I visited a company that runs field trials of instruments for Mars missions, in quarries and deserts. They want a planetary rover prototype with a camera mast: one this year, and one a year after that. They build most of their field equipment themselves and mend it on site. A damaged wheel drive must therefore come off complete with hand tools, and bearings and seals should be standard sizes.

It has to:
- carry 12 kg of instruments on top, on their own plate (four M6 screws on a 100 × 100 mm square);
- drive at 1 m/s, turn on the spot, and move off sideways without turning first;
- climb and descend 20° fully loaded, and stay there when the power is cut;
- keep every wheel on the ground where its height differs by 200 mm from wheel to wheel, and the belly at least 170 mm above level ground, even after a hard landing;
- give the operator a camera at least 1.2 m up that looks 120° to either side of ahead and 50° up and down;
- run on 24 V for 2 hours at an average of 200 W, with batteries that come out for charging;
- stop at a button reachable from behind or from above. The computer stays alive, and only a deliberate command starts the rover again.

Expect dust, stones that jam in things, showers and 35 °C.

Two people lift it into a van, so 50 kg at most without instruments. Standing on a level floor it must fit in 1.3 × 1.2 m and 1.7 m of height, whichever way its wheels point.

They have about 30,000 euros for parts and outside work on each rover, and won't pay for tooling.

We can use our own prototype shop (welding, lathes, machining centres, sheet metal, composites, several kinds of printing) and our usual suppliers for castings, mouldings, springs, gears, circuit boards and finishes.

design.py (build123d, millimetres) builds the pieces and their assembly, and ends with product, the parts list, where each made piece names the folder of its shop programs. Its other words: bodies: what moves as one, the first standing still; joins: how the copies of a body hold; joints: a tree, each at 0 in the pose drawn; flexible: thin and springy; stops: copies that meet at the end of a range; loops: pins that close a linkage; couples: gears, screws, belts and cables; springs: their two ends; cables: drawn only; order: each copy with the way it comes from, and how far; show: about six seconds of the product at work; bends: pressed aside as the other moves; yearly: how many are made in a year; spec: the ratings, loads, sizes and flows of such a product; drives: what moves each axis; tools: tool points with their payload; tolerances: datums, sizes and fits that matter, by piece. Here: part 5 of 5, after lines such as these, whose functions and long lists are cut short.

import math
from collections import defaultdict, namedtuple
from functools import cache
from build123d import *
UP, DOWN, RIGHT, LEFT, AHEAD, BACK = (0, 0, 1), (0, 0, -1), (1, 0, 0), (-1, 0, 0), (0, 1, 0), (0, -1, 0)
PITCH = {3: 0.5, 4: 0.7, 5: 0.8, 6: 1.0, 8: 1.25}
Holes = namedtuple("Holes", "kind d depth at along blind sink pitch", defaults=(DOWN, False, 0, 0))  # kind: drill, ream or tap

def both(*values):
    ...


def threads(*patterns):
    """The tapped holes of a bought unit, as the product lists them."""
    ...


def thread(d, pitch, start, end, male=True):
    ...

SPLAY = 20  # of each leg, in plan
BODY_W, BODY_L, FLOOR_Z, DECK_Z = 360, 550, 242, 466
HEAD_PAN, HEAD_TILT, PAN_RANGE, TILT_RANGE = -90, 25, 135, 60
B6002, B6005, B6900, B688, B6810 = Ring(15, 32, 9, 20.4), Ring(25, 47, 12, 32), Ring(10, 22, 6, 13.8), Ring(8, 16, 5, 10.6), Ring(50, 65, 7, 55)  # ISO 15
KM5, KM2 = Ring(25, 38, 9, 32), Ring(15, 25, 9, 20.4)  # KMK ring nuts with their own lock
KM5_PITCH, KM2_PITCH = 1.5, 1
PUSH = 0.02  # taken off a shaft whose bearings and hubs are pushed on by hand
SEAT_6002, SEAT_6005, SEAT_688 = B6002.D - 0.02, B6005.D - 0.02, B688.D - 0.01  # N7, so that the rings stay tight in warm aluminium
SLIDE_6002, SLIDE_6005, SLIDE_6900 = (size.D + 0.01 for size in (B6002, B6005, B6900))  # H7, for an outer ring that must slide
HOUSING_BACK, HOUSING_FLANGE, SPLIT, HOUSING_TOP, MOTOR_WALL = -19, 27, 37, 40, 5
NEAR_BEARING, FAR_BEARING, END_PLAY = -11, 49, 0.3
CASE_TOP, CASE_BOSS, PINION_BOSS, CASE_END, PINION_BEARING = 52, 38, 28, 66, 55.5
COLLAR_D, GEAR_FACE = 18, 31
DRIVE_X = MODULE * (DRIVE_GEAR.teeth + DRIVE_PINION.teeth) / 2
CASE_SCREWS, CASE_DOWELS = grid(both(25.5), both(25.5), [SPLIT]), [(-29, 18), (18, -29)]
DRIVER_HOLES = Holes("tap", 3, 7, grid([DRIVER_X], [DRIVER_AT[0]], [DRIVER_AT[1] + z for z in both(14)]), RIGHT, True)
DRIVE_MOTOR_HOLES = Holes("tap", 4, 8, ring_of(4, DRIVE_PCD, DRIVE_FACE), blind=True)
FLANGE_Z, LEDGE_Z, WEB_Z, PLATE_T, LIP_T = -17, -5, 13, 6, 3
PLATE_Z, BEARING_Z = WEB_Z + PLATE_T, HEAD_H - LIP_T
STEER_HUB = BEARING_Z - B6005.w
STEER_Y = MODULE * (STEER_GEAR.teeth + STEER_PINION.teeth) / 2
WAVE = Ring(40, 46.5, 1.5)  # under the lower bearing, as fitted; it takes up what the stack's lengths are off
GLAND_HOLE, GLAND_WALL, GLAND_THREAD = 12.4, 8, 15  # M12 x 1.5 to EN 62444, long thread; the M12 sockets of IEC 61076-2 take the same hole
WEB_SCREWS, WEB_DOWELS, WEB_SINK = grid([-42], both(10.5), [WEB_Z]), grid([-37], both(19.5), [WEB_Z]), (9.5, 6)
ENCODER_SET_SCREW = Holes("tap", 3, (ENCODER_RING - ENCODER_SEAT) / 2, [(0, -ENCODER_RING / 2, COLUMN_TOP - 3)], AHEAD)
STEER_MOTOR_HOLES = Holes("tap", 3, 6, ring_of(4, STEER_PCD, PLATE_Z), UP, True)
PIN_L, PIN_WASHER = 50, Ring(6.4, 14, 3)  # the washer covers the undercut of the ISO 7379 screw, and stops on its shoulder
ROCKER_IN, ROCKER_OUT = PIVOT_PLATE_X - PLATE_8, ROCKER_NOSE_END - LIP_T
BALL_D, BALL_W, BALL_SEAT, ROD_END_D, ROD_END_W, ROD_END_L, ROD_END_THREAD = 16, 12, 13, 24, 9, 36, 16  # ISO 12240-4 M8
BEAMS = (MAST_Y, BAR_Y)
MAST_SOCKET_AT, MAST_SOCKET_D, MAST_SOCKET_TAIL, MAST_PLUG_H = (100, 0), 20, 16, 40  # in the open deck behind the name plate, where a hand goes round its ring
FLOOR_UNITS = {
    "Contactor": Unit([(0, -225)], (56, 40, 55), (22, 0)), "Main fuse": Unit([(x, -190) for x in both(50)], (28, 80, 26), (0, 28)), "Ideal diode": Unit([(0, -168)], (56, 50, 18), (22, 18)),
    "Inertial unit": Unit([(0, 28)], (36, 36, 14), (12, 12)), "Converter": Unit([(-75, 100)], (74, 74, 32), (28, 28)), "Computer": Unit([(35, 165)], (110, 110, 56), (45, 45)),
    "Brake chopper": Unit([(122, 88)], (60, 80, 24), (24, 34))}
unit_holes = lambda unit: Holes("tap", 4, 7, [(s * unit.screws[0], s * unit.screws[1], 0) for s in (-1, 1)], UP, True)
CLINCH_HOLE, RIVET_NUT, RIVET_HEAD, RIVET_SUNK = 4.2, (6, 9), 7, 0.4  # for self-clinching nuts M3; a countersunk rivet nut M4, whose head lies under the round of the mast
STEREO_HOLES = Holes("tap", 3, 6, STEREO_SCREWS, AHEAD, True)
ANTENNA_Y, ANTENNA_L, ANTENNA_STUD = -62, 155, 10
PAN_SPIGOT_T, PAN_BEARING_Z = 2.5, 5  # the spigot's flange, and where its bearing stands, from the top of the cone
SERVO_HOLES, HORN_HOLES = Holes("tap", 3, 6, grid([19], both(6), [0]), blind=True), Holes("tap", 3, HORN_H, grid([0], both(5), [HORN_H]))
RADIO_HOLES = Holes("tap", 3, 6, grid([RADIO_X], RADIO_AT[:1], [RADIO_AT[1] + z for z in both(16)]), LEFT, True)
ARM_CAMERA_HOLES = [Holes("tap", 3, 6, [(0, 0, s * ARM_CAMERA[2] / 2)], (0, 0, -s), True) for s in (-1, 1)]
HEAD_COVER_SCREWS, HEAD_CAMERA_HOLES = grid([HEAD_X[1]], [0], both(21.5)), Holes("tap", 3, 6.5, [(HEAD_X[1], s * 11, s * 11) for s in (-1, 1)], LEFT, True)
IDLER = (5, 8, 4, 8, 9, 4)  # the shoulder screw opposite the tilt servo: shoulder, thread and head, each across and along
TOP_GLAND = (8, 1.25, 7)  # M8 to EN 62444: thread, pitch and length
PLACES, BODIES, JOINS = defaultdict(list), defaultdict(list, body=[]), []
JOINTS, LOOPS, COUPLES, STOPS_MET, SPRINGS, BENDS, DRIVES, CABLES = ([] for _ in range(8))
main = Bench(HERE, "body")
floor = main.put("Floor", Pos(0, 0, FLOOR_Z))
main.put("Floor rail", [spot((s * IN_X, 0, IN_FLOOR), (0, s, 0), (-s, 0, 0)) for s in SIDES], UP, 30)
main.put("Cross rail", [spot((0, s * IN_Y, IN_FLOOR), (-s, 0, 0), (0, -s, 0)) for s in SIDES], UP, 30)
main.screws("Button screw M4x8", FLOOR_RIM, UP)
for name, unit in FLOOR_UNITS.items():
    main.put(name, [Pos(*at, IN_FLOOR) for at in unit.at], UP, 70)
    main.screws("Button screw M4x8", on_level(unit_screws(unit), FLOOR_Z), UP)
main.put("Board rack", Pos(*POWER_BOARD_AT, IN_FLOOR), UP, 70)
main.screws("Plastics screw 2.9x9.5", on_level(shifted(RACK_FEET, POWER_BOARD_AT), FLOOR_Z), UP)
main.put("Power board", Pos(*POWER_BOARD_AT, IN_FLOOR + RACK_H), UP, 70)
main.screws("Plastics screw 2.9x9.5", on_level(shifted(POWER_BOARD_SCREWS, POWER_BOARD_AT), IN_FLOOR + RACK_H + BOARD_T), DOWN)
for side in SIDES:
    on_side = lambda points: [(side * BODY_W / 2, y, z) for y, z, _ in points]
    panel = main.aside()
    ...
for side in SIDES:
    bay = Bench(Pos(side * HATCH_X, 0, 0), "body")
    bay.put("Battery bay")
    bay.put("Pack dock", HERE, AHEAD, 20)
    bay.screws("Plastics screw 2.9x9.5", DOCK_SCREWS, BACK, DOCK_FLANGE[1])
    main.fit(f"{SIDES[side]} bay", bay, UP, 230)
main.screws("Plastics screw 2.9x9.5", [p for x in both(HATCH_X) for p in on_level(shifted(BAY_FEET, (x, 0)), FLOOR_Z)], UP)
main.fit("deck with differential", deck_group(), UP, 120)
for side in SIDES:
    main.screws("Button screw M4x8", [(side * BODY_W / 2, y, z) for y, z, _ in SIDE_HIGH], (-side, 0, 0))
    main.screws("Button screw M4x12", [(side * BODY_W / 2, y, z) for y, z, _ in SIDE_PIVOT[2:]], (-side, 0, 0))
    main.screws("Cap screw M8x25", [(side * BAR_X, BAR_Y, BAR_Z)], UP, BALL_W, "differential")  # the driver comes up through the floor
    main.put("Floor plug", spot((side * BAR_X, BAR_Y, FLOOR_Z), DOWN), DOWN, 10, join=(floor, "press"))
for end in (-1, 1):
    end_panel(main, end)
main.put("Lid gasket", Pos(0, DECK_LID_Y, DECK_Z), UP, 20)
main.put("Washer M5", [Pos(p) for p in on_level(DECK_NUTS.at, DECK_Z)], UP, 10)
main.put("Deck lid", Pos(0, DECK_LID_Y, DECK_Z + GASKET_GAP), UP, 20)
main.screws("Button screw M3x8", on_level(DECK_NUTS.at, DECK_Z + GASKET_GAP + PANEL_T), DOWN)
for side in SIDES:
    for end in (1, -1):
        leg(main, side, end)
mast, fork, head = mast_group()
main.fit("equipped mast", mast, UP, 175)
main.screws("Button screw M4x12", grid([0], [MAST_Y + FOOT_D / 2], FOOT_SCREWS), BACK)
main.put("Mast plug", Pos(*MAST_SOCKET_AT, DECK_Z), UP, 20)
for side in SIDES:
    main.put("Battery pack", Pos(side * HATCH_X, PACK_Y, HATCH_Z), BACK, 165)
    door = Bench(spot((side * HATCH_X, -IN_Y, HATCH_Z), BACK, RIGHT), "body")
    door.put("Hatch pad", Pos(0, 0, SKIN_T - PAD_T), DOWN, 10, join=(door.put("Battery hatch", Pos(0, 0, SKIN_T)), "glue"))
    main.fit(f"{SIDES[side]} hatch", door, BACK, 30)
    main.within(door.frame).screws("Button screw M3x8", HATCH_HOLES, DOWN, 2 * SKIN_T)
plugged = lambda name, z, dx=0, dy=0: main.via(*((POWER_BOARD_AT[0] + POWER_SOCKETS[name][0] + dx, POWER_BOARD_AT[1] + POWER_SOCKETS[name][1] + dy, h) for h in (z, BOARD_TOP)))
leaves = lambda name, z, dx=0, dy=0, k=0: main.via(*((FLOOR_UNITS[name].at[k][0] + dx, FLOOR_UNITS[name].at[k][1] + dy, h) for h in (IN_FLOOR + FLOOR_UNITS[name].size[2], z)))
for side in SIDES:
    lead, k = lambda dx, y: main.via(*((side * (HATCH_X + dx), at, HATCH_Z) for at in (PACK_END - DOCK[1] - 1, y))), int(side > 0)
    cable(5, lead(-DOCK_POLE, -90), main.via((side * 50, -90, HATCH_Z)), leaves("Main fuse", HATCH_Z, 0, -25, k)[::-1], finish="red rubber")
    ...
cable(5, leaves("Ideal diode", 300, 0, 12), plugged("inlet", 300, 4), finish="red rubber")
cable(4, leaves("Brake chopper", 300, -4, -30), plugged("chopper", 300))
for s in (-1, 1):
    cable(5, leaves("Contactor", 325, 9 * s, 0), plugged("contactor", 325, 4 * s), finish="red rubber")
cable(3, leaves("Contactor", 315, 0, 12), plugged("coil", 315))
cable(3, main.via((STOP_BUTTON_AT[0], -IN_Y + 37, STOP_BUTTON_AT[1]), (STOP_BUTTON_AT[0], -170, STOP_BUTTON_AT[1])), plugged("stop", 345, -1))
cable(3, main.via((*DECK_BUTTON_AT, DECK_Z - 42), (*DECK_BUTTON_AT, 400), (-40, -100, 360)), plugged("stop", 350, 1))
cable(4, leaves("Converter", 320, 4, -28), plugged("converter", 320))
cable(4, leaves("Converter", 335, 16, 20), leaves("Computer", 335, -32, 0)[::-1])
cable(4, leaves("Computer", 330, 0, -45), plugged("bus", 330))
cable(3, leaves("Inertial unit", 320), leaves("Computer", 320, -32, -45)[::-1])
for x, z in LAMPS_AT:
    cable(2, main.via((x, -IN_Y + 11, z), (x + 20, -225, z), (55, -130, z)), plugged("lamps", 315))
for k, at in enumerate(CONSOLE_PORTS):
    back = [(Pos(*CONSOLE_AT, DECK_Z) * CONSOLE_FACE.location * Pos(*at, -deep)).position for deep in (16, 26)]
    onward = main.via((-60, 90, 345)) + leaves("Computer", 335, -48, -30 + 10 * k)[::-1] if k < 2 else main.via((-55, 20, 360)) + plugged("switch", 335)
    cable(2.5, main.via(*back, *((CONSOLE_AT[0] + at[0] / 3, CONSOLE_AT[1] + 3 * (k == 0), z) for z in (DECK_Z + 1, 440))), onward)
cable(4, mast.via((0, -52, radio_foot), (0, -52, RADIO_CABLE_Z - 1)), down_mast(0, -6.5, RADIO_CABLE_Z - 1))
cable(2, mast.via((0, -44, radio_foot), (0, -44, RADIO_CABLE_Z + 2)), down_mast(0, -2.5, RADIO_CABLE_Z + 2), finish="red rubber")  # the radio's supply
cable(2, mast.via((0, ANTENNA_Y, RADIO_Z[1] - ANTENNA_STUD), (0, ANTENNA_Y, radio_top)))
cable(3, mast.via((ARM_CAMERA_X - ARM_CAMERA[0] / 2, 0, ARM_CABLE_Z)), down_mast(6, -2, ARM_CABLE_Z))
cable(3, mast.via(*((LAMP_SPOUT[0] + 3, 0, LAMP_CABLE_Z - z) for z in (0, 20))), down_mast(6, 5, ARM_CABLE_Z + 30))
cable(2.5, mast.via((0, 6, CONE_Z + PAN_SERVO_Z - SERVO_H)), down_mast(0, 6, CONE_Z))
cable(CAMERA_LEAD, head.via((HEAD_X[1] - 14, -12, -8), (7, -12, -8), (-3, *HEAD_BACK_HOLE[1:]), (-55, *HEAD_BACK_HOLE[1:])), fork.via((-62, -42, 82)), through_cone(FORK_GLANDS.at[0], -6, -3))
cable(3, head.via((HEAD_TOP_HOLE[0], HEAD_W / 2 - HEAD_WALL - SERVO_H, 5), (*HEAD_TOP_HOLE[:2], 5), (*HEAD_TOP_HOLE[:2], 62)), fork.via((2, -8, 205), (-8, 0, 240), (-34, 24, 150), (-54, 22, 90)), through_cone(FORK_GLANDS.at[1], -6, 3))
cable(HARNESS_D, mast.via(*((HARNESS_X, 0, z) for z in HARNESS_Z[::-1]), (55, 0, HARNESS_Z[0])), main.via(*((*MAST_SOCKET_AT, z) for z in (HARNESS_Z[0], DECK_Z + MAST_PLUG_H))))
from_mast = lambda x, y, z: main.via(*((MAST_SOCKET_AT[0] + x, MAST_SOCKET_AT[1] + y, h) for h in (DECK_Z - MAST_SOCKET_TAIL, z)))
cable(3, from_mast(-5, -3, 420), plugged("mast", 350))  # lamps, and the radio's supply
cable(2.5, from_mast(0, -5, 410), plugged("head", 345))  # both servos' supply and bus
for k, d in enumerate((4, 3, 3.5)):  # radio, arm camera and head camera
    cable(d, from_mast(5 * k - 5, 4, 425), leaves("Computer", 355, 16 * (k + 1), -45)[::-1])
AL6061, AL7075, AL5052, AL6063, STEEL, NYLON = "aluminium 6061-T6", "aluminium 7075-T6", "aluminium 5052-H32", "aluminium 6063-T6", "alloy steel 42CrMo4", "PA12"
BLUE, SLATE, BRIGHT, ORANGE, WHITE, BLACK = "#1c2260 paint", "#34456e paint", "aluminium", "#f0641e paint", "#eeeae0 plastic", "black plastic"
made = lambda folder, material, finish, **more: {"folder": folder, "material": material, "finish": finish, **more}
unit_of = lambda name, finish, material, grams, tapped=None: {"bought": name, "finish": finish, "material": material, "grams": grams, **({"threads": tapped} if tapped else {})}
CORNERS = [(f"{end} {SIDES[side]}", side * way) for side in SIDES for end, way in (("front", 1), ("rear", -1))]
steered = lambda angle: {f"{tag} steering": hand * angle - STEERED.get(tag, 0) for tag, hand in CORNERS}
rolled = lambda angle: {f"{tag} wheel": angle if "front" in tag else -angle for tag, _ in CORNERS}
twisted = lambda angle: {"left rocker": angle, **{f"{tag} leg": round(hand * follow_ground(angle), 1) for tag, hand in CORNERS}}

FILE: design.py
def dowelled(z, seat_z, seat_d, dowels, into, places, *bores):
    """A joint face and a bearing seat are the datums for a pair of dowel holes, for shoulders and for further seats."""
    face = [dowels[0][0], dowels[0][1] + 4, z]
    pins = [{"at": [p[0], p[1], z + 3 * into], "size": "H7", "position": 0.015} for p in dowels]
    return {"general": "ISO 2768-mK", "datums": [face, [seat_d / 2, 0, seat_z]], "features": [*pins, *places, *({"at": list(at), "position": 0.02} for at in bores)]}


def held(band, *faces):
    """Plane faces, by radius and height, that set a stack's length."""
    return [{"at": [0, r, z], "place": band} for r, z in faces]


def seats(size, d, *zs):
    return [{"at": [0, d / 2, z], "size": size, "ra": 0.4 if size == "js5" else 0.8} for z in zs]


turned_to = lambda *features: {"general": "ISO 2768-mK", "features": [f for group in features for f in group]}
product = {
    "name": "Planetary rover robot, outdoor, with four steered twin wheels and a camera mast",
    "yearly": 1,
    "pieces": {
        "Rim": made("rim", NYLON, "#d9d2bc plastic"),
        "Wheel cap": made("wheel_cap", AL5052, BRIGHT),
        "Hex hub": made("hex_hub", AL6061, BRIGHT),
        "Axle": made("axle", STEEL, "blackened steel"),
        "Drive gear": made("drive_gear", STEEL, "blackened steel"),
        "Drive pinion": made("drive_pinion", STEEL, "blackened steel"),
        "Hub housing": made("hub_housing", AL6061, "#1b1f3a anodised aluminium"),
        "Gear case": made("gear_case", AL6061, "#1b1f3a anodised aluminium"),
        "Housing cover": made("housing_cover", AL5052, "#1b1f3a anodised aluminium"),
        "Column": made("column", AL7075, BRIGHT),
        "Steering gear": made("steering_gear", STEEL, "blackened steel"),
        "Steering pinion": made("steering_pinion", STEEL, "blackened steel"),
        "Knuckle": made("knuckle", AL6061, BRIGHT),
        "Steering plate A": made("steering_plate_a", AL6061, BRIGHT),
        "Steering plate B": made("steering_plate_b", AL6061, BRIGHT),
        "Pinion bridge": made("pinion_bridge", AL6061, BRIGHT),
        "Gear band A": made("gear_band_a", NYLON, BLUE),
        "Gear band B": made("gear_band_b", NYLON, BLUE),
        "Steering housing A": made("steering_housing_a", NYLON, BLUE),
        "Steering housing B": made("steering_housing_b", NYLON, BLUE),
        "Steering lid": made("steering_lid", NYLON, BLUE),
        "Cable guide": made("cable_guide", NYLON, BLACK),
        "Corner board": made("corner_board", "FR4", "green plastic"),
        "Link": made("link", AL5052, BRIGHT),
        "Spring sleeve": made("spring_sleeve", NYLON, ORANGE),
        "Spring seat": made("spring_seat", AL7075, BRIGHT),
        "Leg spring": made("leg_spring", "spring steel", "blackened steel"),
        "Rocker hub": made("rocker_hub", AL6061, BRIGHT),
        "Rocker shaft": made("rocker_shaft", STEEL, "zinc steel"),
        "Rocker housing": made("rocker_housing", AL6061, BRIGHT),
        "Rocker spacer": made("rocker_spacer", AL7075, BRIGHT),
        "Bearing sleeve": made("bearing_sleeve", AL7075, BRIGHT),
        "Bearing retainer": made("bearing_retainer", AL5052, BRIGHT),
        "Rocker lever": made("rocker_lever", AL7075, BRIGHT),
        "Pivot plate": made("pivot_plate", AL6061, BRIGHT),
        "Cross beam": made("cross_beam", AL6061, BRIGHT),
        "Differential bar": made("differential_bar", AL7075, BRIGHT),
        "Differential post": made("differential_post", AL7075, BRIGHT),
        "Floor rail": made("floor_rail", AL6063, BRIGHT),
        "Cross rail": made("cross_rail", AL6063, BRIGHT),
        "Deck cross rail": made("deck_cross_rail", AL6063, BRIGHT),
        "Corner post": made("corner_post", AL6063, BRIGHT),
        "Deck rail left": made("deck_rail_left", AL6063, BRIGHT),
        "Deck rail right": made("deck_rail_right", AL6063, BRIGHT),
        "Floor": made("floor", AL5052, SLATE),
        "Deck": made("deck", AL5052, SLATE),
        "Side panel": made("side_panel", AL5052, SLATE),
        "Rear panel": made("rear_panel", AL5052, SLATE),
        "Front panel": made("front_panel", AL5052, SLATE),
        "Battery hatch": made("battery_hatch", AL5052, SLATE),
        "Hatch pad": made("hatch_pad", "foam", "black foam"),
        "Switch plate": made("switch_plate", AL5052, SLATE),
        "Deck lid": made("deck_lid", AL5052, SLATE),
        "Lid gasket": made("lid_gasket", "foam", "black foam"),
        "Rear handle": made("rear_handle", NYLON, WHITE),
        "Camera bracket": made("camera_bracket", NYLON, WHITE),
        "Console": made("console", NYLON, WHITE),
        "Name plate": made("name_plate", "acrylic", "white plastic"),
        "Name frame": made("name_frame", NYLON, BLACK),
        "Name base": made("name_base", NYLON, "#1d3f9a paint"),
        "Battery bay": made("battery_bay", NYLON, WHITE),
        "Board rack": made("board_rack", NYLON, WHITE),
        "Power board": made("power_board", "FR4", "green plastic"),
        "Mast": made("mast", AL6061, "#5a5c60 anodised aluminium"),
        "Mast foot": made("mast_foot", AL6061, BRIGHT),
        "Mast shim": made("mast_shim", AL5052, BRIGHT),
        "Radio box": made("radio_box", NYLON, BLUE),
        "Radio cover": made("radio_cover", NYLON, BLUE),
        "Camera arm": made("camera_arm", NYLON, ORANGE),
        "Arm clamp": made("arm_clamp", NYLON, ORANGE),
        "Arm cap": made("arm_cap", NYLON, ORANGE),
        "Pan cone": made("pan_cone", NYLON, BLUE),
        "Pan plate": made("pan_plate", NYLON, BLACK),
        "Pan spigot": made("pan_spigot", AL6061, BRIGHT),
        "Fork": made("fork", NYLON, BLUE),
        "Head": made("head", NYLON, ORANGE),
        "Head cover": made("head_cover", NYLON, ORANGE),
        "Stone guard": made("stone_guard", NYLON, "#d9d2bc plastic"),
        "Eye bush": made("eye_bush", "stainless steel 303", "stainless steel"),
        "Radio heat sink": made("radio_heat_sink", AL6063, "black anodised aluminium"),
        "Lead anchor": made("lead_anchor", NYLON, BLACK),
        "Tyre": made("tyre", "TPU", "#17181b rubber"),
        "Wheel motor": unit_of("sealed brushless motor 42 x 45, 24 V 120 W 0.14 N m, with Hall sensors, thermistor, 42 mm planetary gearhead 36:1 (6 N m, 12 peak), shaft 10 f7, and spring brake 0.14 N m", "blackened steel", "steel", 700, threads(DRIVE_MOTOR_HOLES)),
        "Wheel motor shaft": unit_of("sealed brushless motor 42 x 45, 24 V 120 W 0.14 N m, with Hall sensors, thermistor, 42 mm planetary gearhead 36:1 (6 N m, 12 peak), shaft 10 f7, and spring brake 0.14 N m", "steel", "steel", 25),
        "Wheel driver": unit_of("potted brushless driver 37 x 24 x 10, 24 V, 6 A, 12 A peak, with thermistor input", "black paint", "aluminium 6061-T6", 20, threads(DRIVER_HOLES)),
        "Steering motor": unit_of("DC motor 24 V 50 W with 36 mm planetary gearhead 51:1 (5 N m, 7.5 peak), shaft 8 f7 x 33, and EMC filter", "zinc steel", "steel", 400, threads(STEER_MOTOR_HOLES)),
        "Steering motor shaft": unit_of("DC motor 24 V 50 W with 36 mm planetary gearhead 51:1 (5 N m, 7.5 peak), shaft 8 f7 x 33, and EMC filter", "steel", "steel", 17),
        "Steering encoder": unit_of("absolute magnetic ring encoder 14 bit, SSI, 5 V, bore 20", "black plastic", "PBT-GF30", 22),
        "Steering encoder ring": unit_of("absolute magnetic ring encoder 14 bit, SSI, 5 V, bore 20", "steel", "stainless steel 430", 24, threads(ENCODER_SET_SCREW)),
        "Lip seal": unit_of("radial shaft seal 15 x 26 x 7, DIN 3760", "black rubber", "rubber NBR", 4),
        "V ring": unit_of("V-ring seal VA-30", "black rubber", "rubber NBR", 3),
        "Wave spring": unit_of("wave spring washer for a 47 bearing seat, 3 free, 150 N at 1.5", "steel", "spring steel", 2),
        "Damper": unit_of("oil damper 21 x 8 with spring collar and top-out cushion, 11 stroke", "black paint", "aluminium 6061-T6", 130),
        "Damper rod": unit_of("oil damper 21 x 8 with spring collar and top-out cushion, 11 stroke", "chrome", "steel", 70),
        "Damper eye": unit_of("damper eye fitting for a cross-pinned 8 rod, bore 8", "black paint", "aluminium 7075-T6", 20),
        "Bump stop": unit_of("polyurethane bump stop 13 x 8 x 10, 95 Shore A", "black rubber", "TPU", 1),
        "Flanged bush": unit_of("steel-backed PTFE flanged plain bearing 8 x 10 x 9.5, tin-plated", "zinc steel", "steel", 2.4),
        "Shoulder screw 8x50": unit_of("shoulder screw ISO 7379 8 x 50, M6, class 12.9, zinc flake", "zinc steel", "alloy steel 42CrMo4", 27, thread(6, PITCH[6], -PIN_L, -PIN_L - 11)),
        "Pivot shim": unit_of("shim ring DIN 988 8 x 14 x 1, from a set in steps of 0.05", "stainless steel", "stainless steel 304", 0.8),
        "Pivot washer": unit_of("thick washer 14 x 6.4 x 3", "zinc steel", "steel", 2.9),
        "Shoulder screw 5x8, thread lock": unit_of("shoulder screw 5 x 8, M4", "stainless steel", "stainless steel 304", 4, thread(IDLER[2], PITCH[4], -IDLER[1], -IDLER[1] - IDLER[3])),
        "Cable tie": {**unit_of("cable tie 4.8 x 200, weather-resistant", "black plastic", "PA6", 1.2), "flexible": True},
        "Small cable tie": {**unit_of("cable tie 2.5 x 100", "black plastic", "PA6", 0.2), "flexible": True},
        "Payload spacer": unit_of("spacer 12 x 6.4 x 10", "aluminium", "aluminium 6061-T6", 2.2),
        "Rivet nut M4": unit_of("blind rivet nut M4, small countersunk head, for a 6 hole", "zinc steel", "steel", 1.1, thread(4, PITCH[4], -3, -RIVET_NUT[1], False)),
        "Insert M4x8": {"bought": "INSERT M4x8"},
        "Clinch nut M3": {"bought": "CLINCH M3"},
        "Lock nut M4": {"bought": "ISO10511 M4"},
        "Hub key": unit_of("parallel key DIN 6885 8 x 5 x 32", "steel", "steel C45", 9),
        "Rocker buffer": unit_of("polyurethane sleeve 26 x 17.5 x 10, 95 Shore A", "black rubber", "TPU", 3.4),
        "Shaft plug": unit_of("rubber plug for a 16 bore, head 28", "black rubber", "rubber EPDM", 2),
        "Floor plug": unit_of("rubber plug for a 14 hole", "black rubber", "rubber EPDM", 1),
        "Rod end": unit_of("rod end M8 female, ISO 12240-4", "zinc steel", "steel", 32, threads(Holes("tap", 8, ROD_END_THREAD + 2, [(ROD_END_L, 0, 0)], LEFT))),
        "Rod end ball": unit_of("rod end M8 female, ISO 12240-4", "steel", "bearing steel 100Cr6", 10),
        "Link rod": {"bought": "ROD M8x112"},
        "Battery pack": unit_of("lithium-ion battery pack 24 V 10 Ah with handle, shrouded docking socket, protection board and thermistor", "#2b4f9e plastic", "ABS V0", 1550),
        "Pack dock": unit_of("blind-mate battery connector, 2 poles, 50 A, floating", "black plastic", "PBT-GF30 V0", 20),
        "Contactor": unit_of("DC contactor 100 A, 24 V coil", "black plastic", "PBT-GF30 V0", 190, threads(unit_holes(FLOOR_UNITS["Contactor"]))),
        "Main fuse": unit_of("MIDI fuse 40 A 32 V in covered holder", "black plastic", "PBT-GF30 V0", 60, threads(unit_holes(FLOOR_UNITS["Main fuse"]))),
        "Ideal diode": unit_of("dual ideal-diode module 2 x 50 A, 36 V", "black paint", "aluminium 6061-T6", 70, threads(unit_holes(FLOOR_UNITS["Ideal diode"]))),
        "Inertial unit": unit_of("inertial measurement unit, 9 axes, USB 5 V", "#d9701e paint", "aluminium 6061-T6", 30, threads(unit_holes(FLOOR_UNITS["Inertial unit"]))),
        "Converter": unit_of("DC-DC converter 24 V to 12 V 8 A", "aluminium", "aluminium A380", 260, threads(unit_holes(FLOOR_UNITS["Converter"]))),
        "Brake chopper": unit_of("brake chopper 31 V with 4 ohm resistor, 200 W on a metal plate, 240 W peak", "aluminium", "aluminium 6063-T6", 200, threads(unit_holes(FLOOR_UNITS["Brake chopper"]))),
        "Computer": unit_of("embedded computer 12 V 40 W with CAN, USB and Ethernet", "dark grey paint", "aluminium 6063-T6", 750, threads(unit_holes(FLOOR_UNITS["Computer"]))),
        "Fan": unit_of("fan 60 x 25, 24 V 2 W, with dust filter", "black plastic", "PBT-GF30 V0", 60),
        "Stereo camera": unit_of("stereo depth camera, 120 base, USB 5 V 2 W", "#7d8a96 paint", "aluminium 6061-T6", 150, threads(STEREO_HOLES)),
        "Leg socket": unit_of("sealed 12-pole connector 15 A, flanged socket and hooded plug", "light grey plastic", "PBT-GF30 V0", 45),
        "Leg plug": unit_of("sealed 12-pole connector 15 A, flanged socket and hooded plug", "black plastic", "PBT-GF30 V0", 50),
        "Mast socket": unit_of("sealed circular bulkhead socket M20, 26 poles, keyed, shielded, with O-ring", "black plastic", "PBT-GF30 V0", 20, thread(MAST_SOCKET_D, 1.5, 0, -MAST_SOCKET_TAIL) + thread(MAST_SOCKET_D, 1, 14, 4)),
        "Mast plug": unit_of("sealed circular cable plug, 26 poles, keyed, shielded, with coupling ring M20 x 1", "black plastic", "PBT-GF30 V0", 22, thread(MAST_SOCKET_D, 1, 4, 15, False)),
        "Emergency stop button": unit_of("emergency stop button 22 mm, latching, normally closed, 24 V 6 A", "#c81e32 plastic", "PA6", 45, thread(22, 1.5, 0, -14)),
        "Button nut M22": unit_of("panel nut M22 x 1.5", "black plastic", "PA6-GF30", 3, thread(22, 1.5, 0, 4, False)),
        "Status lamp": unit_of("LED panel lamp M12, 24 V", "chrome", "brass C360", 9, thread(12, 1, 0, -16)),
        "Network socket": unit_of("panel socket Ethernet, M16", "black plastic", "PA6", 12, thread(16, 1, 0, -16)),
        "USB socket": unit_of("panel socket USB, M16", "black plastic", "PA6", 12, thread(16, 1, 0, -16)),
        "Main switch": unit_of("latching push switch M16, 36 V 10 A", "dark grey plastic", "PA6", 12, thread(16, 1, 0, -16)),
        "Grommet": unit_of("split grommet for a 10 hole, bore 6", "black rubber", "rubber EPDM", 1),
        "Deck grommet": unit_of("split grommet for a 16 hole, bore 4", "black rubber", "rubber EPDM", 1.5),
        "Mast grommet": unit_of("split grommet for a 16 hole and a 3 wall, bore 10", "black rubber", "rubber EPDM", 1.2),
        "Head grommet": unit_of("split grommet for an 8 hole, bore 3.5", "black rubber", "rubber EPDM", 0.5),
        "Radio": unit_of("radio modem 2.4 GHz, Ethernet, 24 V 5 W", "aluminium", "aluminium 6061-T6", 70, threads(RADIO_HOLES)),
        "Antenna": unit_of("rod antenna 2.4 GHz, bulkhead stud with coaxial lead", "white plastic", "ASA", 22, thread(6, PITCH[6], 0, -ANTENNA_STUD)),
        "Arm camera": unit_of("miniature camera, USB 5 V 1 W", "#2a6f78 paint", "aluminium 6061-T6", 16, threads(*ARM_CAMERA_HOLES)),
        "Head camera": unit_of("camera module with lens, USB 5 V 1 W", "black paint", "aluminium 6061-T6", 30, threads(HEAD_CAMERA_HOLES)),
        "Signal lamp white": unit_of("stacking LED ring lamp for a 40 pole, white, 24 V 1 W", "#d8dadc plastic", "PC", 14),
        "Signal lamp yellow": unit_of("stacking LED ring lamp for a 40 pole, yellow, 24 V 1 W", "#e9edb0 plastic", "PC", 14),
        "Signal lamp with lead": unit_of("stacking LED ring lamp for a 40 pole, yellow, 24 V 1 W: top tier with the stack's lead in a spout", "#e9edb0 plastic", "PC", 15),
        "Servo": unit_of("geared bus servo 12 V, 1.2 N m stall, with magnetic encoder", "black plastic", "PA6-GF30", 28, threads(SERVO_HOLES)),
        "Servo horn": unit_of("geared bus servo 12 V, 1.2 N m stall, with magnetic encoder", "aluminium", "aluminium 6061-T6", 4, threads(HORN_HOLES)),
        "Corner socket": unit_of("sealed M12 power connector, L-coded, 4 poles, 16 A: panel socket with short leads and moulded plug", "black plastic", "PA6-GF30", 9, thread(12, 1.5, 0, -GLAND_THREAD)),
        "Corner plug": unit_of("sealed M12 power connector, L-coded, 4 poles, 16 A: panel socket with short leads and moulded plug", "black plastic", "TPU", 10),
        "Bus socket": unit_of("sealed M12 signal connector, A-coded, 4 poles, 4 A: panel socket with short leads and moulded plug", "black plastic", "PA6-GF30", 9, thread(12, 1.5, 0, -GLAND_THREAD)),
        "Bus plug": unit_of("sealed M12 signal connector, A-coded, 4 poles, 4 A: panel socket with short leads and moulded plug", "black plastic", "TPU", 10),
        "Top gland": unit_of("cable gland M8 x 1.25 with bend relief, for 2.5 to 3.5", "nickel", "brass C360", 7, thread(*TOP_GLAND[:2], 0, -TOP_GLAND[2])),
        "Gland nut M8": unit_of("gland lock nut M8 x 1.25", "nickel", "brass C360", 1.3, thread(*TOP_GLAND[:2], 0, 3, False)),
        "Head cable gland": unit_of("cable gland M12 x 1.5, long thread, for 3 to 6.5", "#1fa3b8 plastic", "PA6", 4, thread(12, 1.5, 0, -GLAND_THREAD)),
        "Gland nut M12": unit_of("gland lock nut M12 x 1.5", "black plastic", "PA6-GF30", 0.5, thread(12, 1.5, 0, 4, False)),
        "Panel nut M16": unit_of("panel nut M16 x 1", "nickel", "brass C360", 2.5, thread(16, 1, 0, 3, False)),
        "Panel nut M20": unit_of("panel nut M20 x 1.5", "black plastic", "PA6-GF30", 1, thread(MAST_SOCKET_D, 1.5, 0, 4, False)),
        "Ring nut KM5": unit_of("self-locking ring nut KMK 5, M25 x 1.5", "steel", "steel", 30, thread(KM5.d, KM5_PITCH, 0, KM5.w, False)),
        "Ring nut KM2": unit_of("self-locking ring nut KMK 2, M15 x 1", "steel", "steel", 18, thread(KM2.d, KM2_PITCH, 0, KM2.w, False)),
        "Axle key": unit_of("parallel key DIN 6885 5 x 3 x 16", "steel", "steel C45", 2),
        "Flat key": unit_of("parallel key DIN 6885 8 x 5 x 22", "steel", "steel C45", 6),
        "Lock nut M6": {"bought": "ISO7040 M6"},
        "Thin nut M6": {"bought": "ISO4035 M6"},
        "Thin nut M8": {"bought": "ISO4035 M8"},
        "Washer M5": {"bought": "ISO7089 M5"},
        "Bearing 6002 outer ring": {"bought": "BEARING 6002"},
        "Bearing 6002 inner ring": {"bought": "BEARING 6002"},

        "Bearing 6005 outer ring": {"bought": "BEARING 6005"},
        "Bearing 6005 inner ring": {"bought": "BEARING 6005"},
        "Bearing 688 outer ring": {"bought": "BEARING 688"},
        "Bearing 688 inner ring": {"bought": "BEARING 688"},
        "Bearing 6900 outer ring": {"bought": "BEARING 6900"},
        "Bearing 6900 inner ring": {"bought": "BEARING 6900"},
        "Bearing 6810 outer ring": unit_of("thin-section ball bearing 6810-2RS, 50 x 65 x 7", "steel", "bearing steel 100Cr6", 34),
        "Bearing 6810 inner ring": unit_of("thin-section ball bearing 6810-2RS, 50 x 65 x 7", "steel", "bearing steel 100Cr6", 18),
        "Dowel 4x12": unit_of("hardened dowel pin ISO 8734 4 x 12", "steel", "bearing steel 100Cr6", 1.2),
        "Dowel 3x16": unit_of("hardened dowel pin ISO 8734 3 x 16", "steel", "bearing steel 100Cr6", 0.9),
        "Dowel 4x22": unit_of("hardened dowel pin ISO 8734 4 x 22", "steel", "bearing steel 100Cr6", 2.2),
        "Dowel 5x24": unit_of("hardened dowel pin ISO 8734 5 x 24", "steel", "bearing steel 100Cr6", 3.7),
        "Dowel 6x20": unit_of("hardened dowel pin ISO 8734 6 x 20", "steel", "bearing steel 100Cr6", 4.4),
        "Button screw M3x8, thread lock": {"bought": "ISO7380 M3x8"},
        "Button screw M4x12, thread lock": {"bought": "ISO7380 M4x12"},
        "Button screw M4x35, thread lock": {"bought": "ISO7380 M4x35"},
        "Button screw M4x8, thread lock": {"bought": "ISO7380 M4x8"},
        "Button screw M6x16, thread lock": {"bought": "ISO7380 M6x16"},
        "Cap screw M3x10, thread lock": {"bought": "ISO4762 M3x10"},
        "Cap screw M3x8, thread lock": {"bought": "ISO4762 M3x8"},
        "Cap screw M4x16, thread lock": {"bought": "ISO4762 M4x16"},
        "Cap screw M4x25, thread lock": {"bought": "ISO4762 M4x25"},
        "Cap screw M4x40, thread lock": {"bought": "ISO4762 M4x40"},
        "Cap screw M5x16, thread lock": {"bought": "ISO4762 M5x16"},
        "Cap screw M5x20, thread lock": {"bought": "ISO4762 M5x20"},
        "Cap screw M5x25, thread lock": {"bought": "ISO4762 M5x25"},
        "Cap screw M8x25, thread lock": {"bought": "ISO4762 M8x25"},
        "Countersunk screw M3x8, thread lock": {"bought": "ISO10642 M3x8"},
        "Countersunk screw M4x12, thread lock": {"bought": "ISO10642 M4x12"},
        "Countersunk screw M5x12, thread lock": {"bought": "ISO10642 M5x12"},
        "Plastics screw 2.9x16": {"bought": "TAPPING 2.9x16"},
        "Plastics screw 2.9x9.5": {"bought": "TAPPING 2.9x9.5"},
        "Set screw M3x5, thread lock": {"bought": "ISO4026 M3x5"},
        "Set screw M4x5, thread lock": {"bought": "ISO4026 M4x5"},
    },
    "bodies": dict(BODIES),
    "joins": JOINS,
    "joints": sorted(JOINTS, key=lambda j: ["rocker", "leg", "link", "knuckle", "strut", "damper", "steering", "wheel", "motor", "differential", "rod", "pan", "tilt"].index(j["name"].split()[-1])),
    "stops": STOPS_MET,
    "loops": LOOPS,
    "couples": COUPLES,
    "springs": SPRINGS,
    "bends": BENDS,
    "drives": DRIVES,
    "tools": [{"on": "Deck-1", "at": [0, sum(BEAMS) / 2, DECK_Z], "payload_kg": 12}],
    "tolerances": {
        "Axle": turned_to(seats("js5", B6002.d, *(z + B6002.w / 2 for z in (NEAR_BEARING, FAR_BEARING))), held(0.05, (8, NEAR_BEARING + B6002.w), (8, GEAR_FACE))),
        "Drive gear": turned_to(held(0.05, (9, GEAR_FACE), (9, FAR_BEARING))),
        "Hub housing": dowelled(SPLIT, NEAR_BEARING + 4, SEAT_6002, CASE_DOWELS, -1, held(0.05, (-14.5, NEAR_BEARING)), (DRIVE_X, 0, SPLIT - 2)),
        "Gear case": dowelled(SPLIT, FAR_BEARING + 4, SLIDE_6002, CASE_DOWELS, 1, held(0.05, (-14.5, FAR_BEARING + B6002.w + END_PLAY)), (DRIVE_X, 0, PINION_BEARING + 3)),
        "Column": turned_to(seats("js6", B6005.d - PUSH, B6005.w / 2 - BEARING_Z)),
        "Steering gear": turned_to(held(0.1, *((14.5, z) for z in both(STEER_HUB)))),
        "Knuckle": dowelled(WEB_Z, 4 - BEARING_Z, SLIDE_6005, WEB_DOWELS, -1, held(0.1, (22, -BEARING_Z - WAVE.w))),
        **{f"Steering plate {ab}": dowelled(WEB_Z, BEARING_Z - 4, SEAT_6005, WEB_DOWELS, 1, held(0.1, (22, BEARING_Z)), (0, hand * STEER_Y, WEB_Z + 2)) for ab, hand in zip("AB", (1, -1))},
        "Rocker shaft": turned_to(seats("js6", B6005.d - PUSH, ROCKER_IN + B6005.w / 2)),
        "Differential post": turned_to(seats("js6", B6002.d - PUSH, B6002.w)),
        "Pan spigot": turned_to(seats("js6", B6810.d - PUSH, PAN_BEARING_Z + B6810.w / 2)),
    },
    "cables": CABLES,
    "order": main.steps,
    "show": [
        {"move": {**steered(SPLAY), "pan": -HEAD_PAN, "tilt": -HEAD_TILT}, "seconds": 1},
        {"move": {**rolled(240), **twisted(3.2)}, "seconds": 1.2},
        {"move": {**rolled(600), **twisted(-3.2)}, "seconds": 1.6},
        {"move": {**rolled(720), **twisted(0)}, "seconds": 0.8},
        {"move": {**steered(SPLAY + 48), "pan": 200, "tilt": 20}, "seconds": 1.2},
        {"move": {**{f"{tag} steering": 0 for tag, _ in CORNERS}, "pan": 0, "tilt": 0}, "seconds": 1},
    ],
    "spec": {"grams": 44000, "volts": 24, "watts": 200, "run_hours": 2, "use": "vehicle, outdoor"},
}
